We want a robot vacuum mop cleaner with its own charging dock, for people in flats with low sofas and beds. It should sweep, vacuum and mop in one pass, in orderly rows rather than at random. We sell it under our own brand and a contract maker builds it, 60,000 a year. It sits in the lower middle of the market, so cost matters a lot, but it mustn't feel cheap or come back broken.

It has to get under furniture with 85 mm of room, be no more than 370 mm across the body and weigh under 3 kg dry without the dock. It carries 0.27 kg of water and at least 0.3 litres of dust. Peak suction is 3,000 Pa, it drives at 0.25 m/s or more, and it runs 45 minutes at full suction and recharges overnight. It should clean right up to skirting boards, cope with short-pile rugs and flat door strips, stop gently when it bumps into things and never go down the stairs. Owners must be able to empty it, fill it, wash the mop and clear out hair without tools. A repair shop should be able to change the battery with a screwdriver. The dock stands loose against a wall and uses the 19 V, 0.6 A adapter we already buy, with a 5.5 x 2.1 mm barrel plug. The whole thing has to pass IEC 60335-2-2.

The maker is a normal appliance factory: moulding, welding, board assembly and final lines in house, with local suppliers for machined, cast, pressed, extruded, printed, rubber, foam and textile work, plus motors, springs and batteries.

# The design

**What the brief loads onto the machine**

I plan on 2.5 kg dry and 2.77 kg with the water. At 0.3 m/s a bump carries 0.5 x 2.77 x 0.3² = 0.12 J, which the bumper's stops must take. Height is the scarce size. Dust, water and mop have to share it at the rear, and battery and electronics at the front.

**Staying low: no turret**

A laser turret would steer well, but it needs about 20 mm on top. Under the 85 mm limit that leaves a 65 mm body with its roof's underside near 61, and the 66 mm wheels I want for rugs would not fit below it. I steer by wheel encoders and a gyroscope instead, which isn't on the main board yet. The body is 75 high and 333 across, with the roof's underside at 71.2. It falls to about 69.4 over the wheels' outer edges, so a drawn-in tyre clears it by some 3.4 mm.

**One unit for dust, water and mop**

A bin lifted out through a lid in the top would need a fixed floor, a separate tank roof and some play under it. That is about 2.8 + 1.7 + 0.5 = 5 mm of height over some 94 cm², or 47 ml, and it leaves a second thing to open for water. I put everything in one unit that draws out to the rear: mop plate below, water tank above it, bin on top. The dust room is about 94 cm² by 42 mm, or 0.39 litres gross. Tank and bin are smoked polycarbonate, so the owner sees both levels, and they are welded together ultrasonically.

A small diaphragm pump doses the water. Its channel forks three times to eight outlets, and all eight ways are equally long. Gravity feed would be cheaper, but it would go on wetting the floor while the robot stands.

A full tank puts 2.6 N well behind the axle and can tip the robot back. A roller at the tail therefore carries it once the 4 mm cloth is squeezed to 3.

**Wheels that follow the floor**

Fixed wheels would hang free as soon as the belly, 11 mm up, sat on something. Each wheel rides on a trailing arm 48 mm long that swings 32 degrees, which gives 48 x (sin 5° + sin 27°) = 26 mm of drop. The spring (0.8 mm wire, 52 coils, about 0.37 N/mm, stretched 23.6 mm) pulls with 9 to 12 N on a 32 mm lever, so it lifts 6 to 8 N at the wheel. Nearly half of 24.5 N rests on each wheel, so the arm stays against its stop on flat floor.

The reduction is 4.2 x 4.2 x 3.2 = 56. At 0.1 N m the motor gives about 2.4 mN m, a quarter of it lost in the gears, against 20 when stalled, and slows from 5,600 to some 4,900 rpm, which is 87 rpm at the wheel, or 0.30 m/s. Two wheels then pull 2 x 0.1 / 0.033 = 6 N. The driver limits the peak to 0.4 N m, or 12 N a wheel, about what the tyre can grip. That puts 0.4 / 0.0128 = 31 N on the last gear's teeth, about 31 MPa (3.6 wide, module 0.8, form factor 0.35). Moist nylon yields near 40 MPa and acetal near 60, which is too close to call for warm, often loaded teeth, so their fatigue life has to be worked out. I alternate the two so that unlike plastics mesh.

The inner axle bush reaches inside the wheel, its centre 2 mm from the wheel's middle, so the 5 mm axle hardly bends. Cases and lids are glass-filled nylon.

**A brush deck that floats**

The roller, 36 mm across its tips, sits in a deck hinged 70 mm ahead of it. The deck lifts 4 degrees, or 4.9 mm at the roller, to ride over a rug.

The roller turns at about 1,190 rpm through 8.25 to 1. Without the idler the motor's axis would lie 27.9 mm from the roller's, but tunnel and motor need 21 + 13.9 = 34.9. The idler moves it to 39.9.

As the deck rises, its outlet climbs 6 mm against the fixed bay. A rigid duct would jam there, so a rubber bellows with two folds joins them. The guard hooks in at the front and latches at the rear. Behind it the roller lifts out with its free bearing, with no tools.

**Suction**

The blower is bought, with its own driver. A 46 mm impeller at 27,000 rpm has a tip speed of 65 m/s, and 0.6 x 1.2 x 65² is about 3,000 Pa. It stands on rubber grommets and draws through mesh, sponge and a HEPA element.

**Edges, bumps and stairs**

Two side brushes turn at about 145 rpm and sweep dirt toward the mouth, which is 142 mm wide. The bumper travels 3 mm on two springs that hold it out with 1.5 N and reach 3.1 N when pushed in. Two switches feel it. Three infrared cliff sensors look down at the nose and 75 degrees to each side.

**Power and the dock**

Four 18650 cells hold 14.4 V x 2.6 Ah = 37 Wh. At full suction I expect about 42 W (fan 25, roller 9, wheels 4, the rest 4), so 53 minutes. At 0.55 A the charge takes 4.7 hours plus its tail.

The dock has two sprung bronze strips that press on plates under the nose with 1.2 N each. Stiffer ones would lift the nose and take load off the wheels. At their nominal height, pushing over them costs about 2.4 x tan(45° + 17°) = 4.5 N, less than the 6 N the wheels pull. The adapter plugs into the dock's side, so its back can lie against the wall.

**How 60,000 a year shapes the pieces**

That volume pays for moulds, so nearly every plastic piece is injection moulded. Chassis, shell and bumper are ABS with walls of mostly 1.8 to 3 mm and half a degree of draft. Where mould halves close on a step they lean 3 degrees. The roller's core has one section throughout, so it is extruded and sawn. Charging plates and dock contacts are stamped, axles are cold-headed, and motor pinions are hobbed brass. Motors, pump, blower, pack, bushes and screws are bought.

**Leads, assembly and service**

One main board lies over the battery. Plugs of different pitch and pole count keep unlike supplies apart. Leads to the arms and deck have slack, and the button's lead has a loop so that the shell can lie beside the robot while it is plugged in.

Gearboxes are built and greased aside. The chassis takes sensors, wheels, side drives, deck, fan and board, then bumper, battery, roller, tank and finally the top shell, screwed from below. Two of its six screws are reached only with the tank out. The battery sits behind a cover with two screws and has its own plug.

**Check against the brief**

- Under 85 mm: met, 75.
- Across the body, 370 mm: met, 333.
- Under 3 kg dry: met on the design mass of 2.5 kg, to be weighed.
- Water 0.27 kg: the tank should hold about 285 ml, a thin margin, to be tested.
- Dust 0.3 litres: met gross at 0.39. How much fits before the inlet clogs is to be tested.
- 3,000 Pa: met as the blower's rating. At the mouth it will be lower, to be tested.
- Speed: met, 0.30 m/s.
- 45 minutes and overnight charging: 53 minutes and about 5 hours calculated, to be tested.
- Up to skirting boards: missed by the mop, to be tested for the brushes. The bumper reaches 166.5 mm from the centreline. Bristles that reached 161 would leave a strip of 5 to 6 mm unswept, so their tips reach 167. That touches the board only while the bumper does, so how close the robot keeps to a wall has to be tested. The bristles sweep under the front half of each side cliff sensor, which must still find a stair's edge with the brush turning: to be tested. The cloth reaches only 138 mm, so some 28 mm stays unmopped. Would the buyer pay for a cloth that slides out to the wall?
- Orderly rows and door strips: to be tested. Rugs: missed with a wet mop, else to be tested. The mop plate is only 3 mm up, and a square edge there may catch on a strip, so its front slopes at 45 degrees from 3 to 6 mm and the cloth begins behind the slope. A higher strip may still catch. The cloth can't lift, so a wet one drags over rugs unless the owner takes it off. Does the buyer want a lifting mop, or is it enough that the owner takes off the whole mop plate and empties the tank? With only the cloth off, the bare hook tapes would catch in the pile, and without the plate a full tank has no rear roller to carry it.
- Gentle bumps: missed at full speed on the springs alone, which take 7 mJ of the 0.12 J. The five infrared sensors must first slow the robot to 0.07 m/s, to be tested. For things they miss, the stops need soft pads.
- Stairs: missed in reverse, not yet shown going forward. The nose sensor leads the caster's roller by 39 mm, in which the robot must stop from 0.3 m/s. There is no sensor at the rear, so the robot may only reverse over floor it has just crossed. To be tested. It also backs off the dock, perhaps after being set there by hand, so a fourth cliff sensor must watch the tail. Its place in the tank unit, which fills the whole tail, has to be worked out: it needs contacts of its own and a gap in the cloth, and the water has only 15 ml to spare.
- Emptying, filling and mop without tools: met. The unit slides out on a finger latch, lid and plug pull off, and the cloth peels off.
- Hair without tools: partly met. The brushes come out by hand. Hair wound tight among bristles has to be cut, so all six rows of the roller are soft blades, off which it should slide by hand; that and the pick-up on rugs have to be tested.
- Battery by screwdriver: met.
- Adapter: met. The dock takes its 5.5 x 2.1 mm plug, and 0.55 A x 16.8 V = 9.2 W leaves 2.2 of its 11.4 W for losses.
- Loose dock: to be tested. It relies on the wall to hold it, and with the contacts at their highest, pushing over them takes 2 x 1.6 x tan 62° = 6 N, all that the wheels pull at their rated torque.
- IEC 60335-2-2: to be tested.
- Not coming back broken: not shown. Gears, motors and switches need life tests, and a pack worn by 15% runs only 45 minutes.
- Cost: not costed. Moulds and bought units need prices before release.

Two more points stay open. The welded tank can be rinsed but not opened, so a clogged strainer means a new tank and bin. Would the buyer take that? With the strongest arm springs and the highest dock contacts together, the nose may rise a few tenths of a millimetre on the dock, though it still rests on the contacts. Whether it then charges steadily has to be tested.

The model that follows still lacks the tail's cliff sensor, the gyroscope and the soft pads for the bumper's stops, which are needed before release.

design.py (build123d, millimetres) builds the pieces and their assembly, and ends with product, the parts list, where each made piece names the folder of its shop programs. Its other words: bodies: what moves as one, the first standing still; joins: how the copies of a body hold; joints: a tree, each at 0 in the pose drawn; stops: copies that meet at the end of a range; couples: gears, screws, belts and cables; followers: pushed along until they touch; rolls: how it runs on the floor; springs: their two ends; cables: drawn only; order: each copy with the way it comes from, and how far; show: about six seconds of the product at work; along: threaded on before the wire is fixed; bends: pressed aside as the other moves; yearly: how many are made in a year; spec: the ratings, loads, sizes and flows of such a product; drives: what moves each axis; tools: tool points with their payload. Part 1 of 5:

FILE: design.py
"""X points to the rear, y to the robot's right, z up; the origin lies on the floor under the drive axle."""

import math
from functools import cache

from build123d import *


# Moulding
DRAFT = 0.5
SHUT_OFF = 3  # lean of the faces on which the mould's halves shut
WALL = 2
FLOOR = 2.8  # wall of the chassis
CORNER = 0.9  # radius where walls meet inside a piece
GAP = 0.2  # seam round a cover
PRESS = 0.04  # interference on a diameter
GATE_ROOM = 0.5  # a face is relieved by so much where the vestige of a gate runs past it

# Thread-forming screws: pilot hole, clearance hole, boss and counterbore
PILOT, CLEAR, BOSS, SUNK = 2.05, 2.9, 5.6, 5.4  # for 2.6
SMALL_PILOT, SMALL_CLEAR, SMALL_BOSS, SMALL_SUNK = 1.72, 2.5, 4.8, 4.6  # for 2.2

# Body
HEIGHT = 75
SHELL_R = 163
SKIRT_Z = 21.5  # lower edge of the shell
LEAN = 3  # shell, bumper and bin lean in toward the top
SHELL_FRONT = 9  # the fixed flank begins behind the bumper
FLANK_RIB = 8  # depth of the rib that closes the gap there
ROOF_Z = 71.2
PLATE_R, PLATE_FRONT_R, PLATE_T = 157, 145.5, 2  # top plate
CROWN = [(70, HEIGHT), (110, 73.7), (166, 69.6)]  # the front half of the top falls away to the bumper
BROW_R, LEDGE_R = 148.7, 150.8  # its edge, and the ledge under the bumper's gap
BELLY = 11
RAMP_X, RAMP_R = -50, 750  # the belly curves up toward the nose
BOWL = [(115, 0), (160.4, 21), (160.9, 80)]  # radius and height of the chassis's rim
NOSE = [(146, 11.5), (149.4, 20.3), (149.5, 23.3), (153.6, 23.3), (154.3, 85)]  # set back under the bumper
NOSE_TOP, RIM_TOP = 68.8, 26
NOSE_R = 153.2  # at its top: above the rim the nose's wall tapers on both faces, like a rib
TOWERS = [(-116, 60), (19, 150.5), (94, 121)]  # screws of the shell
TOWER_D, TOWER_BORE, TOWER_TOP = 9, 6.8, 62
GRILLE_ROWS, GRILLE_COLUMNS = 6, 10
GRILLE_Z, GRILLE_RISE = 35, 4.8
GRILLE_START, GRILLE_STEP = 13.6, 2  # degrees behind the left side
GRILLE_SLOT, GRILLE_SLANT = (4.2, 1.6), 40
BUTTON_AT, BUTTON_D, BUTTON_TRAVEL, BUTTON_PLAY = (-55, 0), 22, 0.25, 0.4
BUTTON_BOARD_Z, BUTTON_SCREWS, TACT_H = 62.5, [(0, -17), (0, 17)], 5

# Bumper
BUMPER_R, BUMPER_END = 166.5, 3
BUMPER_FOOT, BUMPER_SEAM, BUMPER_TOP = 21, 27, 71
BUMPER_TRAVEL = 3
BUMPER_SCREW_R, BUMPER_SCREW_ANGLES = 162, (8, 51, 88)  # degrees off the nose
RETAINER_R = 155
WINDOW_Z, WINDOW_END, WINDOW_T = (37.5, 60), -28.5, 1.9
STRIP_Z, STRIP_PROUD = (30, 35.5), 1.6
GUIDE_AT, GUIDE_LONG = (-16, 157.3), 2.8  # the retainer's lugs, which take a knock
BUMPER_SPRING_Y, BUMPER_SPRING_Z, BUMPER_SPRING_X = 36, 32, (-158.5, -150.5)
BUMP_FINGER = (-148, -130.9, 76.9, 79.2)
BUMP_SWITCH = (-121.5, 79.2, 30, 120)  # seat, and heading of the lever: a knock from ahead and one from its own side press it equally far
HOLD_DOWN = (6, 15, -9, 9)  # a lug of the chassis over the retainer, under each inner infrared board
EYE_ANGLES, EYE_R, EYE_Z = (20, 56), 144, 45  # infrared boards, beside the one at the nose
EYE_SCREW, EYE_PIN = (-2.5, 0), (-2.5, 6.5)
EYE_BOARD, EYE_SPAN, EYE_VIEW = (-8, 14, -10, 10), 5, 3.3  # lamp and receiver lie so far off the axis; half the bumper's opening in degrees
HOOD_WALL, HOOD_HIGH, HOOD_FOOT, HOOD_SLIT = 1.1, 8.7, 1.2, 3.2
HOOD_SLITS = [(-EYE_SPAN, 4), (EYE_SPAN, 6.6)]  # place and height

# Underside
CLIFF_SIZE, CLIFF_R, CLIFF_HIGH = (8, 26), 151.3, 9
CLIFFS = [(0, 17), (75, 15), (-75, 15)]  # degrees off the nose, height of the face
CLIFF_PANE, CLIFF_BOARD_Z, CLIFF_EARS, CLIFF_CELL = 1.2, 7, (4.8, 29.4), (3.6, 10.7)
CHARGE_AT, CHARGE_SIZE, CHARGE_Z, CHARGE_T = (-121, 38.5), (17, 22), 14.5, 0.4
CHARGE_CORNER = 1.5
CHARGE_PAD_TOP, CHARGE_TAB, CHARGE_NOTCH = 17.8, 4, (0.8, 1.3)
HATCH = (-106, -16.5, 74)  # battery cover: front, rear, half width
HATCH_SCREW, HATCH_SEAT = (-98.5, 26), 15.2
LABELS = [(-89.5, -63), (-60, -22.5)]
POWER_AT, POWER_OPENING, POWER_Z = (-97.5, 58), 13.5, 22
BATTERY = (66, 74, 19)  # four 18650 cells
BATTERY_AT, BATTERY_BAY, BATTERY_ROOF = (-55.5, 0, 14.7), (-90, -21, -49, 38.5), 35.7
PACK_PLUG, PACK_PLUG_AT, PACK_SLOT_X = (24.8, 9.9, 5.3), (-56.6, -43), -37.3  # Micro-Fit 3.0, three poles, mated

# Caster
CASTER_X, CASTER_WELL, CASTER_ROOF, CASTER_SOCKET = -120, 47.5, 37, 47
CASTER_D, CASTER_W, CASTER_TRAIL = 27, 21, 7.5
STEM_D, STEM_FOOT, STEM_TOP = 5, 28.2, 50

# Gears: module, pinion, wheel, profile shift
WHEEL_STAGES = [(0.6, 10, 42, 0.4), (0.6, 10, 42, 0.4), (0.8, 10, 32, 0.4)]
SIDE_STAGE = (0.6, 10, 34, 0.4)
ROLLER_MODULE, ROLLER_SHIFT = 0.6, 0.3
ROLLER_PINION, ROLLER_IDLER, ROLLER_WHEEL, ROLLER_SMALL, ROLLER_OUTPUT = 12, 20, 33, 12, 36
BACKLASH, ROOT_FILLET = 0.18, 0.38  # of the module; the backlash is taken off the wheel
PIN_D, PIN_BORE, PIN_SEAT = 2, 2.15, 2.04
SNAP_GAP = 0.9  # the mouth through which a roller's pin is snapped, as a share of the pin
THRUST_D, GATE_R, OUTPUT_TOP = 3.8, 2.6, 6.1  # the hubs of the roller's gears run on rings in the lid, and are gated outside them
PINION_W, SHAFT_KNURL = 3.5, 0.016  # the knurl stands so much over a motor shaft's diameter

# Motors: can, length, boss, shaft, screw pitch
WHEEL_MOTOR = (24.4, 30.8, 6.4, 2, 17)
SIDE_MOTOR = (32, 19.5, 6.4, 2, 17)
ROLLER_MOTOR = (27.7, 37.8, 10, 2.3, 16)
MOTOR_TAPPED = 4  # depth of their M3 (wheels) and M2.5 holes

# Drive wheels
WHEEL_D, WHEEL_W, TRACK = 66, 21, 216
LUGS, LUG_H, RIM_D = 12, 0.8, 53
ARM_Y, ARM_R, ARM_SEAM, ARM_W = 119.2, 15.3, 9.3, 13.5  # inner face, half height, case and whole width
ARM_SLOPE, ARM_DROP = 5, 32
ARM_STEPS = [m * (a + b) / 2 for m, a, b, _ in WHEEL_STAGES]
ARM_GEARS = [sum(ARM_STEPS[:k]) for k in range(4)]  # motor, two gears and axle along the arm
ARM_L = ARM_GEARS[-1]
PIVOT_X, PIVOT_Z = -ARM_L * math.cos(math.radians(ARM_SLOPE)), WHEEL_D / 2 - ARM_L * math.sin(math.radians(ARM_SLOPE))
ARM_SCREWS = [(-11, 0), (23.4, 14), (ARM_L - 1.5, -16.8)]
SLEEVE_D, SLEEVE_L, TRUNNION_D = 27.3, 27, 8
HORN_H, HORN_FRONT, HORN_BACK = 32, -5, 2  # the spring's lever
HORN_WEB, HORN_EYE = 2.4, 2.6  # the hook, 4.9 inside, goes through this eye and round 2.4 x 1.7
PADDLE_T, PADDLE_R, PADDLE_L = 2.4, 24.5, 7  # it presses the drop switch in the last 5 degrees of the drop
AXLE_D, AXLE_END_D, AXLE_HUB, AXLE_SEAT = 5, 4, 11.7, 1.6
AXLE_PLAY = 0.06  # taken off the journal, which runs in its bushes as headed and plated
HEAD_D, HEAD_H = 7, 1.5  # of the axles and the caster's stem
WELL = [(-64.3, 96.2), (34.5, 96.2), (34.5, 119.8), (17.7, 119.8), (17.7, 137), (-64.3, 137)]
WELL_TOP, BRIDGE_Z, SHELF_Z = 66, WHEEL_D / 2 + ARM_R, 48
SPRING_Y, SPRING_POST_X, ARM_SPRING_D = 124, 27, 6.5
COVER = (-73.4, -26, 77, 135.5)
COVER_SCREWS, COVER_EAR, COVER_EAR_Z = [(-69, 82), (-30, 81)], (-67, 135), 20.3
COVER_SEATS = (15.7, 13.6)  # the front screw's head lies flush under the side brush

# Side brushes
SIDE_AT, SIDE_R, SIDE_ARMS, SIDE_POSE = (-93, 103), 64, 3, 30  # the tips reach just past the bumper's side
DISH = [(15.5, 19.5), (25, 16.4), (36, 9)]
DISH_RIBS, DISH_HOLE = 18, 11.5
BRISTLE_ROOT, BRISTLE_TIP_Z, BRISTLE_D = (22, 13), 0.97, 1.6  # the tips lie on the floor
SIDE_HEADING, SIDE_FOLD = 280, 35  # lie of the gear train
SIDE_STEP = SIDE_STAGE[0] * (SIDE_STAGE[1] + SIDE_STAGE[2]) / 2
SIDE_BOX_R, SIDE_FLOOR, SIDE_LID, SIDE_TOP, SIDE_POST = 12.7, 22.5, 34.3, 35.9, 31.3
SIDE_SCREWS = [(28, -15.4), (32, 12.5), (-3, 16)]
SIDE_SHAFT_D, SIDE_SQUARE = 7, 4.8

# Brush deck
ROLLER_X, ROLLER_R, ROLLER_HALF, CORE_D = 32, 18, 66, 16
ROLLER_ROWS, CHEVRON = 6, (-10, 26)  # the rows' tips at the middle and at the ends, in degrees
ROLLER_TENON, ROLLER_SQUARE = 5.4, 4.6
ROW_TURN, ROW_SWEEP = 22, 0.2  # turn of the first row from straight down; how far the tips reach past the floor
GUARD, GUARD_Z = (8, 65, -87, 81.5), (9, 11)
FRAME, FRAME_Z = (12, 57, 76.5), 4.5
MOUTH, CROSSBAR_Y = (15, 47.7, 71), 22
LATCH_Y, HOOK_YS, GUARD_MARK = 44, (-63, 0, 63), (58, 61.3, 61.5, 71)
LATCH_HALF, BARB_Z = 7.2, 12.9  # half a latch's width at its barbs, and their height
HOOK_REACH, HOOK_ROOM, GUARD_SWING = 0.95, 2.1, 15  # the guard is hooked in at the front, tilted by so many degrees, and swung up
SCRAPER_X, SCRAPER_YS = 52.3, (-64.5, -16.5, 16.5, 64.5)
SCRAPER_SEAT, SCRAPER_BOSS, SCRAPER_SQUEEZE = 6.1, 4.2, 0.2
TUNNEL_R, DECK_WALL, DECK_FRONT, DECK_END = 21, 1.8, 9.55, 73
DECK_PIVOT, DECK_ARM_Y, DECK_FLOAT = (-38, 22), 54, 4  # 5 mm at the roller
STRAP_Y, STRAP_SPAN, STRAP_Z = 58.6, 6, 24.6
THROAT, THROAT_Z = (-30, 50), (37, 52)
THROAT_RIM, COLLAR_L, THROAT_GASKET_T = 7, 3, 4  # the fixed frame round the throat
CASE_Y, CASE_R, CASE_SLOPE, CASE_DEEP = 82, 13, 35, 8
CASE_STEPS = [ROLLER_MODULE * (a + b) / 2 for a, b in ((ROLLER_OUTPUT, ROLLER_SMALL), (ROLLER_WHEEL, ROLLER_IDLER), (ROLLER_IDLER, ROLLER_PINION))]
CASE_GEARS = [sum(CASE_STEPS[:k]) for k in range(4)]  # output, cluster, idler and motor along the case
CASE_EARS, CASE_SCREWS = [(10, 15.2), (-3.5, 15)], [(CASE_GEARS[2], -10), (CASE_GEARS[2], 10)]

# Tank and bin
TANK_FOOT, TANK_SEAM, TANK_DECK, BIN_SEAM, BIN_TOP = 7, 19, 21.2, 52.5, 70
DIRECTOR = (0.7, 0.4)  # foot and height of the weld's energy director
TANK_FRONT, TANK_HALF, WING_X, WING_Y = 67.5, 135, 36.7, 96
TANK_WALL, TANK_PULL = 1.7, 130
BIN_FRONT, BIN_SIDES, BIN_SHOULDER, BIN_FLOOR = 71.3, (-58, 112), 104.5, 26.5
BIN_HALF = 122.3
BAY_X, BAY_FLOOR, BAY_WALL = 67.2, SKIRT_Z + FLOOR, 2.2
LID_CLIP_X, LID_FOOT, LID_SEAL_T = 88, BIN_SEAM + 1, 1.5
LATCH_ROOM, LATCH_FOOT, LATCH_TRAVEL = (148, 158.7, 12.2), 34, 3
LATCH_GATE_Z = LATCH_FOOT + 4
FILTER, FILTER_Y, MESH_T, SPONGE_T = (73.6, 148.6), (-50, -35), 0.3, 4
FILTER_GAP, FILTER_TAPE = 1.4, (2, 6)  # round the filter's frame, and the foam tape that fills it
OUTLET, OUTLET_Z = (-109.5, -83.5), (54, 65.5)
WATER_R, WATER_ARC, WATER_FORKS, WATER_PITCH, WATER_GROOVE = 132, 48, 3, 4.5, (1.6, 0.6)
WATER_GUTTER = 3  # width of the mop plate's channel under the tank's groove: the water runs below their unsealed seam
PUMP_ROOM, PORT_PITCH, VENT_AT = (103, 86), 7, (78.5, 91)
POGO_Y, BIN_SWITCH = 102, (BIN_FRONT - 7, 89, 28, -90)
STRAINER_AT = (47, 113.5)
PLUG_Y, PLUG_Z, PLUG_SIZE = -42, 13.6, (22, 10)
MOP_X, MOP_HALF, MOP_R, MOP_Z = 71, 138, 165, 3
MOP_SLOPE = 3  # length and height of the slope at the plate's front, which climbs door strips
CLOTH_T = 4  # free; the robot's tail squeezes it by a quarter before the rear roller bears
MOP_CLIP_X, MOP_PEG = 78, (140, 50)
TAPES, TAPE_SIZE = [(84, -70), (84, 70), (116, 0)], (16, 90)
TAIL_X, TAIL_D, TAIL_W = 154.5, 10, 20

# Fan
FAN_AT, FAN_R, FAN_Z, FAN_INLET = (70.5, -96.5), 28, (35, 51), 24
FAN_RPM = 27000
FAN_EARS = [(23.5, 23.5), (-24, -24), (-31, 9)]
DUCT_SCREWS = [(0, -20), (0, 20)]
FOAM_ANGLE, FOAM_R, FOAM_SIZE = 292, 150, (4, 44, 48)
SPEAKER_AT, SPEAKER_D = (51.5, 121), 28

# Main board
BOARD, BOARD_Z, BOARD_T = (-104, -20, -62, 62), 46, 1.6
BOARD_SCREWS = [(x, y) for x in (-84, -32) for y in (-32, 32)]
SMALL_BOARD_T = 1.2
ZH, PH, XH, VH = 1.5, 2, 2.5, 3.96  # JST's series, by their pitch
PLUG_SIZES = {ZH: (3, 3.5, 5.6), PH: (3.9, 4.5, 8), XH: (4.9, 5.75, 9.8), VH: (3.9, 8.5, 16.5)}  # length beyond the poles, depth and mated height
SOCKETS = {  # poles, series, place and turn of each keyed socket; a plug fits only those that have its supply on the same poles
    "left side brush": (2, PH, -80, -57, 0), "right side brush": (2, PH, -80, 57, 0), "roller": (2, PH, -25, 50, 90),
    "speaker": (2, ZH, -25, 22, 90), "charge": (2, XH, -99, 22, 90),
    "left cliff": (4, PH, -66, -57, 0), "right cliff": (4, PH, -66, 57, 0), "nose": (8, ZH, -99, -20, 90),
    "button": (4, PH, -99, 4, 90), "tank": (4, ZH, -25, 37, 90), "fan": (4, XH, -25, -24, 90),
    "left wheel": (8, PH, -46, -57, 0), "right wheel": (8, PH, -46, 57, 0), "left front": (10, PH, -99, -42, 270), "right front": (10, PH, -99, 42, 90),
    "switch": (2, VH, -43, -44, 0), "battery": (3, VH, -27, -49, 90),
}
CONNECTORS = {
    "Two-pole connector": (2, PH), "Four-pole connector": (4, PH), "Eight-pole connector": (8, PH), "Ten-pole connector": (10, PH),
    "Speaker connector": (2, ZH), "Tank connector": (4, ZH), "Nose connector": (8, ZH), "Charge connector": (2, XH), "Fan connector": (4, XH),
    "Switch connector": (2, VH), "Battery connector": (3, VH),
}

# Dock
DOCK_BACK, DOCK_SEAM, DOCK_FRONT, DOCK_TIP = -220, -188, -175, -92
DOCK_HALF, DOCK_CORNER, DOCK_DECK, DOCK_TOP = 66, 16, 11, 75
DOCK_SCREW, DOCK_FEET = (-209, 40), [(-196, 55), (-140, 52)]  # the front ones stand clear of the side brushes' sweep
DOCK_BOARD, DOCK_BOARD_Z = (-217, -179.5, -32, 32), 19
JACK_X, JACK_FACE, JACK_SCREW_Y = -197, 63, 40  # the adapter plugs into the right side, so that the back lies against the wall
MASK, MASK_HIGH, MASK_WALL, MASK_SCREW = ((-216, 7), (DOCK_BOARD[1], 18)), 29, 1.2, (-211, 12.5)  # rear and front corner of the beams' mask
BEAM_AT = (-212.5, 3)  # a homing lamp each side of the mask's fin
LEAF_ROOT, LEAF_Z, LEAF_W, LEAF_T, LEAF_BEND, LEAF_CORNER = -151, 4.2, 9, 0.4, 45, 0.3
LEAF_PRELOAD = 2  # the crest of a free contact stands so far above the charging plate's face, and the robot presses it down
LEAF_PRESS = 0.3  # so much of that is drawn into the plate; the rest is the first bend's LEAF_FREE
LEAF_TAIL = 6  # the lead-in falls so far, so that its tip stays in the base's window when the contact is free


def sin(degrees):
    return math.sin(math.radians(degrees))


def cos(degrees):
    return math.cos(math.radians(degrees))


def tan(degrees):
    return math.tan(math.radians(degrees))


def polar(r, degrees, centre=(0, 0)):
    return centre[0] + r * cos(degrees), centre[1] + r * sin(degrees)


def both(*places):
    """Each place on the left, then on the right."""
    return [(x, side * y) for side in (-1, 1) for x, y in places]


def moved(places, by):
    return [tuple((by * Pos(*p)).position)[:2] for p in places]


def flank(z, r=SHELL_R, foot=SKIRT_Z):
    """Radius of a leaning wall at the height z."""
    return r - (z - foot) * tan(LEAN)


def inset(points, t):
    """An open line of points, moved by t to its left."""
    ways = [(Vector(b) - Vector(a)).normalized() for a, b in zip(points, points[1:])]
    lefts = [Vector(-w.Y, w.X) for w in (ways[0], *ways, ways[-1])]
    return [tuple(Vector(p) + (a + b) * (t / (1 + a.dot(b))))[:2] for p, a, b in zip(points, lefts, lefts[1:])]


# ---------------------------------------------------------------- sketches and features


def rect(x0, x1, y0, y1, r=0, grow=0):
    with BuildSketch() as s:
        with Locations(((x0 + x1) / 2, (y0 + y1) / 2)):
            Rectangle(abs(x1 - x0) + 2 * grow, abs(y1 - y0) + 2 * grow)
        if r:
            fillet(s.vertices(), max(r + grow, 0.3))
    return s.sketch


def pad(size, at=(0, 0), r=0, grow=0):
    return rect(at[0] - size[0] / 2, at[0] + size[0] / 2, at[1] - size[1] / 2, at[1] + size[1] / 2, r, grow)


def discs(d, *places):
    with BuildSketch() as s:
        with Locations(*(places or [(0, 0)])):
            Circle(d / 2)
    return s.sketch


def poly(*points, r=0):
    turn = sum(a[0] * b[1] - a[1] * b[0] for a, b in zip(points, points[1:] + points[:1]))
    with BuildSketch() as s:
        Polygon(*(points if turn > 0 else points[::-1]), align=None)
        if r:
            fillet(s.vertices(), r)
    return s.sketch


def slot(a, b, width):
    with BuildSketch() as s:
        SlotCenterPoint(((a[0] + b[0]) / 2, (a[1] + b[1]) / 2), b, width)
    return s.sketch


def sector(r0, r1, a0, a1):
    with BuildSketch() as s:
        with BuildLine():
            for r in (r0, r1):
                CenterArc((0, 0), r, a0, a1 - a0)
            for a in (a0, a1):
                Line(polar(r0, a), polar(r1, a))
        make_face()
    return s.sketch


def group(shapes):
    shapes = list(shapes)
    return shapes[0] + shapes[1:] if len(shapes) > 1 else shapes[0]


def pair(shape):
    """A sketch or solid of the right side, and its mirror image."""
    other = shape.mirror(Plane.XZ)
    return shape + other


def prism(sketch, z0, z1, lean=DRAFT):
    """The sketch at z0, drawn to z1; its sides lean in on the way."""
    way, solids = Vector(0, 0, math.copysign(1, z1 - z0)), []
    for face in sketch.faces():
        solid = Solid.extrude(Pos(0, 0, z0) * face, (0, 0, z1 - z0))
        sides = [f for f in solid.faces() if abs(f.normal_at().Z) < 0.5]
        solids.append(solid.draft(sides, Plane((0, 0, z0), z_dir=way), lean) if lean else solid)
    return Part(Compound(solids).wrapped)


def bowl(sketch, z0, z1, r, lean=DRAFT):
    """A prism whose edges at z1 are rounded."""
    solids = prism(sketch, z0, z1, lean).solids()
    return Part(Compound([s.fillet(r, s.faces().sort_by(Axis.Z)[-(z1 > z0)].edges()) for s in solids]).wrapped)


def eased(room, mouth, r=CORNER, where=lambda edge: True):
    """A room to be cut, with its outside edges rounded, but for those of its mouth at that height."""
    rounded = lambda solid: solid.fillet(r, [e for e in solid.edges() if abs(e.center().Z - mouth) > 0.01 and where(e) and not e.is_interior])
    return Part(Compound([rounded(solid) for solid in room.solids()]).wrapped)


def blunt(sketch, r):
    """The sketch with its outside corners rounded."""
    with BuildSketch() as s:
        add(sketch)
        offset(amount=-r, kind=Kind.INTERSECTION)
        offset(amount=r, kind=Kind.ARC)
    return s.sketch


def across(sketch, y0, y1, lean=0):
    """A sketch of x and z, drawn along y."""
    return Plane.XZ * prism(sketch, -y0, -y1, lean)


def along(sketch, x0, x1, lean=0):
    """A sketch of y and z, drawn along x."""
    return Plane.YZ * prism(sketch, x0, x1, lean)


def turned(*points):
    """A body of revolution about z, from radii and heights."""
    with BuildPart() as body:
        revolve(Plane.XZ * poly(*points), Axis.Z)
    return body.part


def rise(sketch, z0, z1, lean=DRAFT):
    add(prism(sketch, z0, z1, lean))


def sink(sketch, z0, z1, lean=DRAFT):
    add(prism(sketch, z0, z1, lean), mode=Mode.SUBTRACT)


def remove(*solids):
    add(list(solids), mode=Mode.SUBTRACT)


def keep(solid):
    add(solid, mode=Mode.INTERSECT)


def bosses(places, foot, top, d=BOSS):
    """Drafted posts that are d across at their tips."""
    rise(discs(d + 2 * abs(top - foot) * tan(DRAFT), *places), foot, top)


def pilot_cores(places, mouth, floor, d=PILOT):
    """Cored holes for thread-forming screws, each with a lead-in."""
    way = math.copysign(1, floor - mouth)
    core = turned((0, mouth), (d / 2 + 0.3, mouth), (d / 2, mouth + 0.3 * way), (d / 2 - abs(floor - mouth) * tan(DRAFT), floor), (0, floor))
    return [Pos(*p) * core for p in places]


def pilots(places, mouth, floor, d=PILOT):
    remove(*pilot_cores(places, mouth, floor, d))


@cache
def teeth(module, count, shift=0.0, backlash=0.0, fillet=0.0):
    """Involute spur teeth of 20 degrees; one tooth points along x. fillet: by so many modules the root flares at each side."""
    pitch_r = module * count / 2
    base, root, tip = pitch_r * cos(20), pitch_r - module * (1.25 - shift), pitch_r + module * (1 + shift)
    involute = lambda r: math.tan(a := math.acos(min(1, base / r))) - a
    half = lambda r: math.degrees((math.pi / 2 + 2 * shift * tan(20) - backlash) / count + involute(pitch_r) - involute(r))
    low = base if base > root + 0.1 else root
    flare = math.degrees(min(fillet * module, low - root) / root)
    edges = []
    for k in range(count):
        middle = 360 * k / count
        for side in (-1, 1):
            at = lambda r: polar(r, middle + side * half(r))
            edges.append(Edge.make_three_point_arc(at(low), at((low + tip) / 2), at(tip)))
            if flare:
                foot, waist = (polar(root + up * (low - root), middle + side * (half(root) + out * flare)) for up, out in ((0, 1), (0.35, 0.35)))
                edges.append(Edge.make_three_point_arc(foot, waist, at(low)))
            elif low > root:
                edges.append(Edge.make_line(at(root), at(low)))
        edges.append(Edge.make_line(polar(tip, middle - half(tip)), polar(tip, middle + half(tip))))
        edges.append(Edge.make_line(polar(root, middle + half(root) + flare), polar(root, middle + 360 / count - half(root) - flare)))
    with BuildSketch() as s:
        make_face(edges)
    return s.sketch


def pinion_teeth(stage):
    return teeth(stage[0], stage[1], stage[3])


def wheel_teeth(stage):
    return teeth(stage[0], stage[2], -stage[3], BACKLASH, ROOT_FILLET)


def meshed(turn, count, heading, other):
    """The turn of a gear with `other` teeth that lies toward `heading` from one with `count` teeth."""
    return heading + 180 - (0.5 - (heading - turn) * count / 360) * 360 / other


# ---------------------------------------------------------------- places

SIDE_GEARS = [(0, 0), polar(SIDE_STEP, SIDE_FOLD), (2 * SIDE_STEP * cos(SIDE_FOLD), 0), polar(SIDE_STEP, -SIDE_FOLD)]  # output, two gears, motor
BUMPER_SCREWS = both(*[polar(BUMPER_SCREW_R, 180 - a) for a in BUMPER_SCREW_ANGLES])
CLIFF_FRAMES = [Rot(0, 0, 180 - a) * Pos(CLIFF_R, 0, z) for a, z in CLIFFS]
EYE_HEADINGS = [side * a for side in (-1, 1) for a in EYE_ANGLES] + [0]
EYE_FRAMES = [Rot(0, 0, 180 - a) * Pos(EYE_R, 0, 0) for a in EYE_HEADINGS]
HOLD_DOWNS = [f for f, a in zip(EYE_FRAMES, EYE_HEADINGS) if abs(a) == EYE_ANGLES[0]]
FAN_POSTS = moved(FAN_EARS, Pos(*FAN_AT))
FOAM_FRAME = Rot(0, 0, FOAM_ANGLE) * Pos(FOAM_R, 0, 0)
STRAP_SCREWS = both((DECK_PIVOT[0] - STRAP_SPAN, STRAP_Y), (DECK_PIVOT[0] + STRAP_SPAN, STRAP_Y))
DROP_SWITCH = (PIVOT_X + PADDLE_T / 2 + 6.1, ARM_Y - 7.2, SHELF_Z, 90)
SWITCH_PITCH, SWITCH_T, SWITCH_BOSS = 6.5, 5.8, 4.2
SWITCH_SEATS = [(x, side * y, z, side * heading) for x, y, z, heading in (BUMP_SWITCH, DROP_SWITCH) for side in (-1, 1)] + [BIN_SWITCH]
GUIDE_X = (GUIDE_AT[0] - GUIDE_LONG, GUIDE_AT[0])
SADDLE_Y = ARM_Y + ARM_W + 0.3
COVER_SOCKETS = list(zip((HATCH_SCREW, *COVER_SCREWS), (HATCH_SEAT, *COVER_SEATS)))
SPRING_Z = PIVOT_Z + HORN_H
PUMP_PORT = polar(WATER_R, WATER_ARC - 1)
DOCK_BOARD_SCREWS = [*both(MASK_SCREW), (JACK_X, JACK_SCREW_Y)]


def side_frame(side):
    return Pos(SIDE_AT[0], side * SIDE_AT[1]) * Rot(0, 0, side * SIDE_HEADING)


def switch_pins(seat):
    """A microswitch's pin, which lies by the lever's hinge, and its screw."""
    x, y, _, heading = seat
    return [polar(s * SWITCH_PITCH / 2, heading, (x, y)) for s in (-1, 1)]


# ---------------------------------------------------------------- chassis and its covers


@cache
def skin(t):
    """All that lies more than t above the smooth underside."""
    rim, nose = inset(BOWL, t), inset(NOSE, t)
    with BuildSketch() as keel:
        with BuildLine():
            ramp = CenterArc((RAMP_X, BELLY + RAMP_R), RAMP_R - t, 260, 10)
            Polyline(ramp @ 1, (180, BELLY + t), (180, 78), ((ramp @ 0).X, 78), ramp @ 0)
        make_face()
    with BuildPart() as dish:
        with BuildSketch(Plane.XZ):
            with BuildLine():
                curve = inset(DISH, t)
                ThreePointArc((curve[0][0], DISH[0][1] + t), *curve[1:])
                Polyline(curve[2], (curve[2][0], 0), (0, 0), (0, DISH[0][1] + t), (curve[0][0], DISH[0][1] + t))
            make_face()
        revolve(axis=Axis.Z)
    with BuildPart() as body:
        add(turned((0, rim[0][1]), *rim, (0, rim[-1][1])))
        keep(across(keel.sketch, -180, 180))
        remove(turned(*nose, (175, nose[-1][1]), (175, nose[0][1])) & prism(rect(-200, SHELL_FRONT + 0.8 + t, -200, 200), 0, 90))
        remove(*[Pos(*at) * Rot(0, 0, 180) * dish.part for at in both(SIDE_AT)])
    return body.part


def hatch_plan(grow):
    return rect(HATCH[0], HATCH[1], -HATCH[2], HATCH[2], 9, grow)


def tank_plan(grow):
    """The flat lower tank with its two forward wings, before the rim rounds it."""
    half = [(200, TANK_HALF + grow), (WING_X - grow, TANK_HALF + grow), (WING_X - grow, WING_Y - grow), (TANK_FRONT - grow, WING_Y - grow)]
    with BuildSketch() as s:
        add(poly(*half, *[(x, -y) for x, y in half[::-1]]))
        fillet(s.vertices().group_by(Axis.X)[0], 4 + grow)
        fillet([v for v in s.vertices() if abs(v.X - TANK_FRONT + grow) < 0.01], max(3.5 - grow, 0.8))
    return s.sketch


def bin_plan(grow):
    """The bin, before the rim rounds it."""
    front, shoulder, left, right = BIN_FRONT - grow, BIN_SHOULDER - grow, BIN_SIDES[0] - grow, BIN_SIDES[1] + grow
    half = BIN_HALF + grow
    return poly((front, left), (shoulder, left), (shoulder, -half), (200, -half), (200, half), (shoulder, half), (shoulder, right), (front, right))


@cache
def hull(t):
    """The skin with its wells and recesses, t inside the chassis's outer face."""
    with BuildPart() as body:
        add(skin(t))
        remove(prism(hatch_plan(GAP + t) + pair(rect(*COVER, 3, GAP + t)), 5, 21 + t) - skin(WALL + 0.1 + t))  # seats of the covers
        sink(tank_plan(0.6 + t), 5, SKIRT_Z + t)
        remove(bowl(discs(CASTER_WELL + 0.2 + 2 * t, (CASTER_X, 0)), 5, CASTER_ROOF + t, FLOOR / 2))
        sink(rect(*BATTERY_BAY, 3, t), 5, BATTERY_ROOF + t)
        sink(discs(POWER_OPENING + 2 + 2 * t, POWER_AT), 5, POWER_Z + t)
    return body.part


def well_plan(grow):
    ring = [WELL[-1], *WELL, WELL[0]]
    return poly(*inset(ring, -grow)[1:-1])


@cache
def chassis_ribs():
    """Walls, towers and bosses that stand on the chassis's floor."""
    left, right = BIN_SIDES[0] - 3.7, BIN_SIDES[1] + 3.7
    bay = [(BIN_SHOULDER - 2.1, 126), (BIN_SHOULDER - 2.1, right), (BAY_X + BAY_WALL, right), (BAY_X + BAY_WALL, left), (BIN_SHOULDER - 2.1, left), (BIN_SHOULDER - 2.1, -126)]
    with BuildPart() as ribs:
        rise(pair(well_plan(2.8) - well_plan(-0.5)), 10, WELL_TOP)
        rise(poly(*bay, *inset(bay, -BAY_WALL)[::-1]), BAY_FLOOR - 1, NOSE_TOP)  # bay of the bin
        rise(rect(GUARD[0] - 4.5, GUARD[0] - 2.4, -95, 95), 10, 16)  # rim of the deck's opening
        rise(rect(-9, -7.4, -46, 38) + [rect(-20, GUARD[0] - 3, y - 0.8, y + 0.8) for y in (-30, 0, 30)] + pair(rect(-67, -65.4, 48, 95)), 10, 29)  # floor ribs
        rise(pair(rect(-66, GUARD[0] - 3, 75, 76.6) + rect(-26, -24.4, 64, 95)), 10, 24)
        bosses(both(*TOWERS), 10, TOWER_TOP, TOWER_D)
        rise(pair(slot((SPRING_POST_X, SPRING_Y), (SPRING_POST_X, WELL[3][1]), BOSS + 0.85) & rect(0, 60, WELL[3][1] + 1, 140)), 10, SPRING_Z - 1)
        rise(pair(rect(TOWERS[2][0], BIN_SHOULDER - 3, TOWERS[2][1] - 3, TOWERS[2][1] + 3)) + rect(TOWERS[2][0] - 4.6, BIN_SHOULDER - 3, right + 1, TOWERS[2][1]), 10, TOWER_TOP - 1)  # webs
        bosses([(CASTER_X, 0)], CASTER_ROOF, CASTER_SOCKET, STEM_D + 4)
        bosses(BOARD_SCREWS, BATTERY_ROOF, BOARD_Z)
        bosses(both(HATCH_SCREW, *COVER_SCREWS), 10, 25.5)
        bosses(both(*moved(SIDE_SCREWS, side_frame(1))), 10, SIDE_POST, BOSS - 0.4)
        bosses(FAN_POSTS, 10, FAN_Z[0] - 1)
        bosses(STRAP_SCREWS, 10, STRAP_Z)
        rise(pair(pad((2 * STRAP_SPAN, 3), (DECK_PIVOT[0], STRAP_Y - 1.2))), 10, DECK_PIVOT[1])
        rise(pair(pad((1.6, 7), (0, DECK_ARM_Y))), 10, DECK_PIVOT[1] - 4)  # the deck rests here
        rise(pair(pad((4, 6), (DECK_PIVOT[0] - 18, DECK_ARM_Y - 1))), 10, DECK_PIVOT[1] - 4 * cos(DECK_FLOAT) - 18 * sin(DECK_FLOAT))  # and its tails stop here
        bosses([p for f in EYE_FRAMES for p in moved([EYE_SCREW], f)], 10, EYE_Z, SMALL_BOSS)
        bosses([p for f in EYE_FRAMES for p in moved([EYE_PIN], f)], 10, EYE_Z, 3)
        bosses(both(*switch_pins(BUMP_SWITCH)), 10, BUMP_SWITCH[2], SWITCH_BOSS)
        bosses(switch_pins(BIN_SWITCH), 10, BIN_SWITCH[2], SWITCH_BOSS)
        rise(discs(SPEAKER_D + 3, SPEAKER_AT) - discs(SPEAKER_D + 0.3, SPEAKER_AT), BAY_FLOOR - 1, BAY_FLOOR + 2, 0)
        for y in (-1, 1):  # slots of the exhaust foam
            rise(FOAM_FRAME * Pos(0, y * FOAM_SIZE[1] / 2) * (rect(-1.4, FOAM_SIZE[0] + 1.4, -2.5 * y, 1.6 * y) - rect(0.1, FOAM_SIZE[0] - 0.1, -3 * y, 0)), 10, FAN_Z[0] - 1)
        keep(hull(1))
        keep(turned((0, 0), (flank(0) - WALL - 0.5, 0), (flank(HEIGHT) - WALL - 0.5, HEIGHT), (0, HEIGHT)))
    return ribs.part


def bridge_front():
    """The edge of the bridge that the arm's horn meets when the wheel has dropped."""
    up = (BRIDGE_Z + FLOOR - PIVOT_Z + HORN_BACK * sin(ARM_DROP)) / cos(ARM_DROP)
    return PIVOT_X + HORN_BACK * cos(ARM_DROP) + up * sin(ARM_DROP)


def charge_pad(grow):
    return pair(rect(CHARGE_AT[0] - 12.5, CHARGE_AT[0] + 12, 23, 54, 1, grow)) - discs(CASTER_WELL + 1 + grow / 2, (CASTER_X, 0))


def battery_ribs():
    """They centre the pack in its bay and leave a room for its lead."""
    (x, y, _), (x0, x1, y0, y1) = BATTERY_AT, BATTERY_BAY
    ribs = [rect(x0 - 1, x1 + 1, y + v - 0.8, y + v + 0.8) for v in (-28, 28)] + [rect(x + u - 0.8, x + u + 0.8, y0 - 1, y1 + 1) for u in (-24, 24)]
    return group(ribs) - pad(BATTERY[:2], (x, y), grow=0.1)


def chassis_pads():
    """Round the side brushes, cliff sensors, charging plates, bumper guides and cover screws; the lugs that hold the bumper down, and the seats of its springs."""
    x = BUMPER_SPRING_X[1]
    seats = both((BUMPER_SPRING_Z, BUMPER_SPRING_Y))
    return [
        prism(discs(29.5, *both(SIDE_AT)), NOSE[2][1] + 0.5, DISH[0][1]),
        *[f * prism(pad(CLIFF_SIZE, r=2, grow=1.8), CLIFF_HIGH, 0) for f in CLIFF_FRAMES],
        *[(f * prism(pad(CLIFF_SIZE, r=2, grow=2), 0, CLIFF_HIGH)) & hull(1.5) for f in CLIFF_FRAMES],
        prism(charge_pad(1.2), CHARGE_PAD_TOP, CHARGE_Z),
        prism(battery_ribs(), BATTERY_ROOF + 1, 17),
        prism(pair(rect(GUIDE_X[0] - 3.5, GUIDE_X[1] + BUMPER_TRAVEL + 3.5, 151.5, GUIDE_AT[1] + 3.3, 1)), NOSE[2][1], NOSE[2][1] + FLOOR, 0),
        *[f * prism(rect(*HOLD_DOWN, 2), NOSE[2][1], NOSE[2][1] + FLOOR, 0) for f in HOLD_DOWNS],
        prism(discs(BOSS - 0.2, *both(COVER_EAR)), COVER_EAR_Z - 1, COVER_EAR_Z + 9),
        group(prism(discs(SUNK + 5.4, *both(at)), seat + 2.9, seat + 0.2) for at, seat in COVER_SOCKETS) & skin(WALL + 1),
        along(discs(8, *[(y, z) for z, y in seats]), x + 3, x, DRAFT),
        along(discs(4.4, *[(y, z) for z, y in seats]), x, x - 3, 3),
    ]


def sleeve_arches():
    """The ways of the wheel motors through the wells' walls."""
    r, foot = SLEEVE_D / 2 + 0.25, 5
    jambs = poly(*[(PIVOT_X + s * (r + 0.1 + (PIVOT_Z - z) * tan(SHUT_OFF)), z) for s, z in ((-1, PIVOT_Z), (1, PIVOT_Z), (1, foot), (-1, foot))])
    slope = prism(rect(-70, -25, WELL[0][1] - 2.7, WELL[0][1] + 2), PIVOT_Z + r + 1, foot, -SHUT_OFF)
    return pair(across(discs(2 * r, (PIVOT_X, PIVOT_Z)) + jambs, 90, 98) & slope)


def chassis_openings():
    """For the wheels, the deck and the bin."""
    return [
        prism(pair(well_plan(0.35)), 8, BRIDGE_Z),
        prism(pair(well_plan(0.18)), WELL_TOP + 1, BRIDGE_Z),
        prism(pair(rect(-62, -33.6, 78.5, 93.4)), 30, 8),
        sleeve_arches(),
        prism(rect(GUARD[0], BAY_X - 0.4, GUARD[2], GUARD[3], grow=0.45) + rect(15.5, 45.5, 80, CASE_Y + CASE_DEEP + 3.3), BAY_FLOOR + 0.5, 8),
        prism(group(rect(GUARD[0] - HOOK_ROOM, GUARD[0] + 1, y - 5.5, y + 5.5) for y in HOOK_YS), 15, 8),  # room for the guard's hooks as it is tilted in
        prism(pair(rect(BIN_SHOULDER - 2.1, 200, 0, 140)) + rect(BAY_X + BAY_WALL, 110, BIN_SIDES[0] - 0.3, BIN_SIDES[1] + 0.3), 8, BAY_FLOOR, 0),
        prism(rect(BIN_SHOULDER - 2.1, 200, -140, 140), BAY_FLOOR, 40, 0),
    ]


def well_fittings():
    """Bridge over the arm, shelf of the drop switch, upper saddle of the pivot."""
    x, y = DROP_SWITCH[:2]
    saddle = prism(rect(PIVOT_X - 7, PIVOT_X + 7, SADDLE_Y, WELL[4][1] + 1), PIVOT_Z, PIVOT_Z + 7)
    root, r = WELL[4][1] + 0.1, FLOOR / 2
    bridge = rect(WELL[3][1] + 1, root + 0.9, BRIDGE_Z - r, BRIDGE_Z + FLOOR + r) - [rect(100, root, z, z + 10, r) for z in (BRIDGE_Z - 10, BRIDGE_Z + FLOOR)]
    return [
        pair(along(bridge, bridge_front(), WELL[3][0] + 1)),
        prism(pair(rect(x - 4, x + 4.2, WELL[0][1] - 1, y + 6.2)), SHELF_Z - WALL, SHELF_Z, 0),
        prism(pair(rect(x + 2.4, x + 4.2, WELL[0][1] - 1, y + 6.2) + rect(x, x + 3, y + 2.6, y + 3.9)), SHELF_Z - WALL, SHELF_Z - 5.4),
        prism(discs(SWITCH_BOSS - 0.2, *both(switch_pins(DROP_SWITCH)[1])), SHELF_Z - 1, SHELF_Z - 5.6),
        pair(saddle - across(discs(TRUNNION_D + 0.3, (PIVOT_X, PIVOT_Z)), SADDLE_Y - 1, WELL[4][1] - 0.2)),
        prism(pair(rect(PIVOT_X + TRUNNION_D / 2 + 0.15, PIVOT_X + 7, SADDLE_Y, WELL[4][1] + 1)), PIVOT_Z, PIVOT_Z - 4),  # this cheek takes the spring's pull
    ]


def nose_notches():
    """For the sensors, the switches and the bumper's guides."""
    return [
        *[f * prism(pad((11, CLIFF_SIZE[1] + 4.8), (2.5, 0)) + pad((10.8, 18)), 60, CLIFF_HIGH) for f in CLIFF_FRAMES],
        *[f * prism(rect(5, 12, EYE_BOARD[2] - 1, EYE_BOARD[3] + 1), 70, NOSE[2][1] + FLOOR if f in HOLD_DOWNS else EYE_Z - 2) for f in EYE_FRAMES[:-1]],
        prism(pair(rect(BUMP_FINGER[0], BUMP_SWITCH[0], BUMP_FINGER[2] - 2.9, BUMP_SWITCH[1] + 7) - discs(2 * (NOSE_R - 3.2))), 70, BUMP_SWITCH[2] - 2),
        prism(pair(poly((-60, 139.4), (-30, 139.4), (-30, 146), (GUIDE_AT[0] + BUMPER_TRAVEL + 4.2, 146), (GUIDE_AT[0] + BUMPER_TRAVEL + 4.2, 156), (-60, 156))), 70, NOSE[2][1] + FLOOR),
    ]

def chassis_notches():
    """For the air and contacts of the bay, the leads and springs across the wells, the deck's trunnions and gear case, and the side gearboxes."""
    return [
        prism(rect(BAY_X - 2, BAY_X + 4, THROAT[0] - THROAT_RIM - 0.5, THROAT[1] + THROAT_RIM + 0.5), 70, THROAT_Z[0] - THROAT_RIM),
        prism(rect(BIN_SHOULDER - 6, BIN_SHOULDER, OUTLET[0] - 4.6, OUTLET[1] + 4.6), 70, OUTLET_Z[0] - 4.5),
        prism(pair(rect(WELL[0][0] + 0.6, WELL[0][0] + 9, 90, 100) + pad((5.5, 10), (DROP_SWITCH[0] + 3.3, 95)) + rect(-49, -39, 134, 141)), 70, SHELF_Z + 8),
        prism(pair(rect(WELL[3][0] - 2, SPRING_POST_X - BOSS / 2 + 0.1, WELL[3][1] - 2, SPRING_Y + 4.5)), 70, SPRING_Z - 5),
        prism(pair(rect(SPRING_POST_X - 5, SPRING_POST_X + 5, WELL[3][1] - 2, SPRING_Y + 4.5)), 70, SPRING_Z - 1),
        prism(pad((8, 14.6), (BAY_X, BIN_SWITCH[1])), 70, BIN_SWITCH[2]),
        prism(pad((8, 9.9), (BAY_X, POGO_Y + 1)), 70, BIN_SEAM - 6),
        prism(rect(BATTERY_BAY[0] - 4.5, BATTERY_BAY[0] - 1.6, -12, 12), 42, 22),
        pair(across(slot(DECK_PIVOT, (DECK_PIVOT[0], 30), 5.3), STRAP_Y - 3.2, STRAP_Y + 3.4)),
        CASE_FRAME * prism(case_plan(0.6), -0.5, CASE_DEEP + 2.1, 0),
        pair(side_frame(1) * prism(side_plan(0.6), 70, SIDE_FLOOR - 0.1)),
    ]


def chassis_holes():
    step, tabs = 360 / DISH_RIBS, [CHARGE_AT[1] + s * (CHARGE_SIZE[1] / 2 + 0.25) for s in (-1, 1)]
    return [
        prism(discs(DISH_HOLE, *both(SIDE_AT)), DISH[0][1], SIDE_FLOOR, 0),
        prism(group(Pos(*at) * sector(11.3, 13.7, k * step + 3, (k + 1) * step - 3) for at in both(SIDE_AT) for k in range(DISH_RIBS)), DISH[0][1] - 1, DISH[0][1] + 0.8, 0),
        *[f * prism(pad(CLIFF_SIZE, r=2), -4, 60, -DRAFT) for f in CLIFF_FRAMES],
        prism(discs(TOWER_BORE, *both(*TOWERS)), 10, TOWER_TOP - WALL),
        prism(discs(CLEAR, *both(*TOWERS)), TOWER_TOP - WALL, TOWER_TOP, 0),
        prism(discs(STEM_D + 0.28, (CASTER_X, 0)), CASTER_ROOF, CASTER_SOCKET),
        prism(discs(12.2, POWER_AT), POWER_Z, POWER_Z + FLOOR, 0),
        prism(charge_pad(0), 10, CHARGE_Z),
        *[prism(discs(SUNK + 2.8, *both(at)), 10, seat + 1.4) for at, seat in COVER_SOCKETS],
        prism(discs(BOSS + 2, *both(COVER_EAR)), 10, COVER_EAR_Z),
        # ways for the battery's lead, the cover's and the plates' tabs, the bumper's lugs and the sound
        prism(pad((9.4, 10), (PACK_SLOT_X, PACK_PLUG_AT[1]), 1), BATTERY_ROOF, BATTERY_ROOF + FLOOR, 0),
        prism(pair(rect(HATCH[1] - 5, HATCH[1] + 0.2, 55.5, 65.5)), 20, 12),
        prism(pair(group(pad((CHARGE_TAB + 1, 1.4), (CHARGE_AT[0], y)) for y in tabs)), CHARGE_Z, CHARGE_PAD_TOP + 1),
        prism(pair(slot((GUIDE_X[0] + 0.2, GUIDE_AT[1]), (GUIDE_X[1] + BUMPER_TRAVEL - 0.2, GUIDE_AT[1]), 3)), 23, 27, 0),
        prism(discs(2.5, SPEAKER_AT, *[polar(r, 360 * k / n, SPEAKER_AT) for r, n in ((5, 6), (9.5, 12)) for k in range(n)]), SKIRT_Z, BAY_FLOOR, 0),
    ]


def chassis_pilots():
    rows = [
        *[(both(at), seat + 1.4, seat + 9) for at, seat in COVER_SOCKETS],
        (both(COVER_EAR), COVER_EAR_Z, COVER_EAR_Z + 7.5),
        (BOARD_SCREWS, BOARD_Z, BOARD_Z - 8.5),
        (both((SPRING_POST_X, SPRING_Y)), SPRING_Z - 1, SPRING_Z - 13),
        (both(*moved(SIDE_SCREWS, side_frame(1))), SIDE_POST, SIDE_POST - 9),
        (FAN_POSTS, FAN_Z[0] - 1, FAN_Z[0] - 11),
        (STRAP_SCREWS, STRAP_Z, STRAP_Z - 8),
        ([p for f in EYE_FRAMES for p in moved([EYE_SCREW], f)], EYE_Z, EYE_Z - 6.5, SMALL_PILOT),
        *[(switch_pins(seat)[1:], seat[2], seat[2] - 4.7, 1.55) for seat in SWITCH_SEATS],
    ]
    return [core for row in rows for core in pilot_cores(*row)]


def chassis_pins():
    """They locate the infrared boards, their hoods and the switches."""
    return [
        prism(discs(1.8, *[p for f in EYE_FRAMES for p in moved([EYE_PIN], f)]), EYE_Z, EYE_Z + SMALL_BOARD_T + HOOD_FOOT, 0),
        *[prism(discs(1.9, switch_pins(seat)[0]), seat[2], seat[2] + 3, 0) for seat in SWITCH_SEATS],
    ]


def make_chassis():
    with BuildPart() as chassis:
        add(hull(0))
        remove(hull(FLOOR) + prism(discs(340), NOSE_TOP, 90, 0))
        sink(discs(340) - (discs(2 * NOSE_R) & rect(-200, SHELL_FRONT - 0.6, -200, 200)), NOSE_TOP, RIM_TOP)
        add(chassis_ribs())
        add(chassis_pads())
        for opening in chassis_openings():
            remove(opening)
        add(well_fittings())
        remove(*nose_notches(), *chassis_notches())
        remove(*chassis_holes())
        remove(*chassis_pilots())
        add(chassis_pins())
    return chassis.part


def sunk_screws(places, seat):
    """Counterbored bosses in a cover; the heads bear at the height seat."""
    add(prism(discs(SUNK + 2.4, *places), 10, seat + 1.4) & skin(1))
    sink(discs(SUNK, *places), 10, seat)
    sink(discs(CLEAR, *places), seat, seat + 2, 0)


def make_battery_cover():
    x, y, z = BATTERY_AT
    with BuildPart() as cover:
        rise(hatch_plan(0) - discs(CASTER_WELL + 0.4, (CASTER_X, 0)) - discs(POWER_OPENING, POWER_AT), 10, 20, 0)
        keep(skin(0))
        remove(skin(WALL))
        remove(prism(group(rect(a, b, -50, 50, 3) for a, b in LABELS), 9, 15, 0) - skin(0.3))
        add(prism(group(pad((BATTERY[0] - 6, 1.2), (x, y + k * BATTERY[1] / 4 + BATTERY[1] / 8)) for k in range(-2, 2)), 10, z, 0) & skin(1))  # ribs under the cells
        tab = poly((HATCH[1] - 3, 12), (HATCH[1], 12), (HATCH[1], 16.1), (HATCH[1] + 1.4, 16.1), (HATCH[1] + 1.4, 17.4), (HATCH[1] - 2, 17.4))
        add(pair(across(tab, 55, 66) & prism(rect(-30, 0, 56.5, 64.5), 10, 20)))
        sunk_screws(both(HATCH_SCREW), HATCH_SEAT)
    return cover.part


@cache
def make_wheel_cover_right():
    pivot = (PIVOT_X, PIVOT_Z)
    with BuildPart() as cover:
        rise(rect(*COVER, 3) - rect(-38.7, 0, WELL[0][1], 140) - rect(-51.6, 0, 115, 140, 2), 20.8, 10)
        keep(skin(0))
        remove(skin(WALL), across(slot(pivot, polar(ARM_L, ARM_SLOPE - ARM_DROP, pivot), 2 * ARM_R + 0.6), ARM_Y - 0.5, SADDLE_Y))
        rise(discs(BOSS + 1.6, COVER_EAR), COVER_EAR_Z - 1.8, COVER_EAR_Z, 0)
        sink(discs(BOSS + 2.2, COVER_EAR), COVER_EAR_Z, 25, 0)
        sink(discs(SUNK, COVER_EAR), 10, COVER_EAR_Z - 1.8)
        sink(discs(CLEAR, COVER_EAR), 10, 25, 0)
        for at, seat in zip(COVER_SCREWS, COVER_SEATS):
            sunk_screws([at], seat)
        # lower saddles of the arm's pivot
        add((prism(rect(-61.6, -34, 93.9, 96.1), 10, PIVOT_Z - 6) & skin(1)) - across(discs(SLEEVE_D + 0.5, pivot), 92, 98))
        add((prism(rect(PIVOT_X - 14.5, PIVOT_X + 3, SADDLE_Y, COVER[3] - 0.1), 10, PIVOT_Z - 0.1) & skin(1)) - across(discs(TRUNNION_D + 0.3, pivot), 130, 140))
    return cover.part


def make_wheel_cover_left():
    return mirror(make_wheel_cover_right(), Plane.XZ)


def make_cliff_window():
    with BuildPart() as window:
        rise(pad(CLIFF_SIZE, r=2, grow=4 * tan(DRAFT) - 0.07), 0, CLIFF_HIGH, -DRAFT)
        sink(pad(CLIFF_SIZE, r=2, grow=-1), CLIFF_HIGH, CLIFF_PANE)
        rise(pad(CLIFF_EARS, r=0.5) - pad((CLIFF_SIZE[0], CLIFF_SIZE[1] - 2)), CLIFF_HIGH, CLIFF_HIGH + 1.2, 0)  # these ears seat on the chassis
    return window.part


def make_cliff_baffle():  # black; it stands on the pane and carries the board, with a cell for the lamp and one for the receiver
    wide, middle = CLIFF_SIZE[0] - 4.4, CLIFF_CELL[0] - 1.1
    with BuildPart() as baffle:
        rise(pad(CLIFF_SIZE, r=2, grow=-1.1), CLIFF_BOARD_Z, CLIFF_PANE)
        sink(pair(rect(-wide / 2, wide / 2, *CLIFF_CELL)) + pad((wide, 2 * middle)), CLIFF_BOARD_Z, CLIFF_PANE)
        sink(pad((CLIFF_SIZE[0], 2 * middle)), CLIFF_BOARD_Z, CLIFF_BOARD_Z - 1.8)  # room of the solder joints
    return baffle.part


def make_eye_hood():  # black; with the board as its floor it shuts lamp and receiver into a cell each, whose slits keep the window's glare off the receiver
    (_, front, _, half), r = EYE_BOARD, HOOD_WALL / 2
    cell = rect(0.1 + HOOD_WALL, front - HOOD_WALL, HOOD_WALL / 2, half - HOOD_WALL, r + 0.2) & rect(*EYE_BOARD, 2.5, -HOOD_WALL)
    with BuildPart() as hood:
        add(bowl(rect(0.1, front, -half, half, r + HOOD_WALL + 0.2) & rect(*EYE_BOARD, 2.5), 0, HOOD_HIGH, r + HOOD_WALL))
        rise(rect(EYE_SCREW[0] - 2.6, 0.9, -2.8, EYE_PIN[1] + 2.2, 0.5) - [discs(d, at) for at, d in EYE_HOLES], 0, HOOD_FOOT, 0)
        remove(bowl(pair(cell), 0, HOOD_HIGH - HOOD_WALL, r))
        for y, high in HOOD_SLITS:
            sink(pad((4, HOOD_SLIT), (front, y)), high, 0, -SHUT_OFF)
    return hood.part


def folded_plate(folded):
    """The charging plate's section across the robot: a face with a tab at each side, bent at one thickness."""
    half, top, t = CHARGE_SIZE[1] / 2, CHARGE_PAD_TOP - CHARGE_Z, CHARGE_T
    with BuildSketch() as s:
        if folded:
            add(rect(-half, half, -t, top + t, 2 * t) - rect(t - half, half - t, 0, top, t) - rect(3 - half, half - 3, 1, 9))
        else:
            reach = top - t + math.pi * 1.5 * t / 2 + 3 - 2 * t
            add((rect(-half, half, -t, 20, 2 * t) - rect(t - half, half - t, 0, 21, t)) & rect(-half, half, -1, reach))
    return s.sketch


def make_charging_plate(folded=True):
    with BuildPart() as plate:
        face = pad(CHARGE_SIZE, r=CHARGE_CORNER) - pair(pad((CHARGE_TAB + 2 * CHARGE_NOTCH[0], 2 * CHARGE_NOTCH[1]), (0, CHARGE_SIZE[1] / 2)))
        rise(face, -CHARGE_T, 0, 0)
        add(along(folded_plate(folded), -CHARGE_TAB / 2, CHARGE_TAB / 2))
    return plate.part


# ---------------------------------------------------------------- top shell


def drum(t, z0, z1, r=SHELL_R, foot=SKIRT_Z):
    """All within the leaning flank, t inside it."""
    return turned((0, z0), (flank(z0, r, foot) - t, z0), (flank(z1, r, foot) - t, z1), (0, z1))


def grille():
    columns = [polar(flank(GRILLE_Z), 270 + GRILLE_START + k * GRILLE_STEP)[0] for k in range(GRILLE_COLUMNS)]
    with BuildSketch() as s:
        with Locations(*[(x, GRILLE_Z + row * GRILLE_RISE) for x in columns for row in range(GRILLE_ROWS)]):
            SlotOverall(*GRILLE_SLOT, rotation=GRILLE_SLANT)
        with Locations(*[(x, GRILLE_Z + GRILLE_ROWS * GRILLE_RISE - 0.8) for x in columns[2:]]):
            Circle(0.6)
    return s.sketch


@cache
def shaving(t):
    """All above the crowned front half, which is lowered by t."""
    with BuildPart() as above:
        with BuildSketch(Plane.XZ.shift_origin((0, 0, -t))):
            with BuildLine():
                ThreePointArc(*CROWN)
                Polyline(CROWN[2], (CROWN[2][0], 85), (CROWN[0][0] - 5, 85), CROWN[0])
            make_face()
        revolve(axis=Axis.Z)
        keep(prism(rect(-200, SHELL_FRONT + 0.5 + t, -200, 200), 86, 60))
    return above.part


def plate_plan(grow):
    return discs(2 * (PLATE_FRONT_R + grow)) + (discs(2 * (PLATE_R + grow)) & rect(SHELL_FRONT + 5 - grow, 200, -200, 200))


def plate_room(grow):
    return prism(plate_plan(grow), HEIGHT, HEIGHT - PLATE_T, 0) + (prism(plate_plan(grow), HEIGHT, 65, 0) & shaving(PLATE_T))


def make_top_shell():
    latch = rect(LATCH_ROOM[0] + 0.5, LATCH_ROOM[0] + 6, -8.5, 8.5)
    front, screws = rect(-200, SHELL_FRONT + 0.5, -200, 200), moved(BUTTON_SCREWS, Pos(*BUTTON_AT))
    fingers = pair(rect(-140, -120, BUMP_FINGER[2] - 1.4, BUMP_FINGER[3] + 1.3)) - discs(2 * BROW_R)
    with BuildPart() as shell:
        add(drum(0, SKIRT_Z, HEIGHT))
        fillet(shell.edges().group_by(Axis.Z)[-1], 0.8)
        remove(eased(drum(WALL, 15, ROOF_Z), 15, 0.8, lambda edge: edge.is_closed) - shaving(HEIGHT - ROOF_Z))
        sink(rect(-200, SHELL_FRONT + 6, -200, 200) & discs(2 * 154.5) - discs(2 * BROW_R), 60, NOSE_TOP + GAP, 0)  # clears the chassis's nose
        add(prism(rect(SHELL_FRONT - 1, SHELL_FRONT + 2.2, -165, 165), ROOF_Z - 1, RIM_TOP + GAP) & (drum(1, 15, HEIGHT) - drum(FLANK_RIB, 15, HEIGHT)))  # closes the gap behind the bumper
        remove(prism(front - discs(2 * BROW_R), 76, 15), prism(rect(60, 200, -BIN_HALF - 0.5, BIN_HALF + 0.5), 15, BIN_TOP + 0.3))
        remove(across(grille(), -120, -170))
        # under the roof
        rise((front & discs(2 * LEDGE_R)) - discs(2 * BROW_R - 3) - fingers, NOSE_TOP, NOSE_TOP - WALL, 0)
        bosses(both(*TOWERS), ROOF_Z + 1, TOWER_TOP)
        bosses(screws, ROOF_Z + 1, BUTTON_BOARD_Z + SMALL_BOARD_T, SMALL_BOSS)
        rise(group(sector(r, r + 1.2, a, b) for r, a, b in ((95, 115, 245), (36, -70, 70))) + pair(rect(20, 62, 70, 71.2)), ROOF_Z + 0.5, ROOF_Z - 2, 0)
        remove(*pilot_cores(both(*TOWERS), TOWER_TOP, TOWER_TOP + 7), *pilot_cores(screws, BUTTON_BOARD_Z + SMALL_BOARD_T, ROOF_Z, SMALL_PILOT))
        sink(discs(BUTTON_D + 0.4, BUTTON_AT) + latch, ROOF_Z, HEIGHT, 0)
        remove(plate_room(GAP))
        remove(shaving(0))
    return shell.part
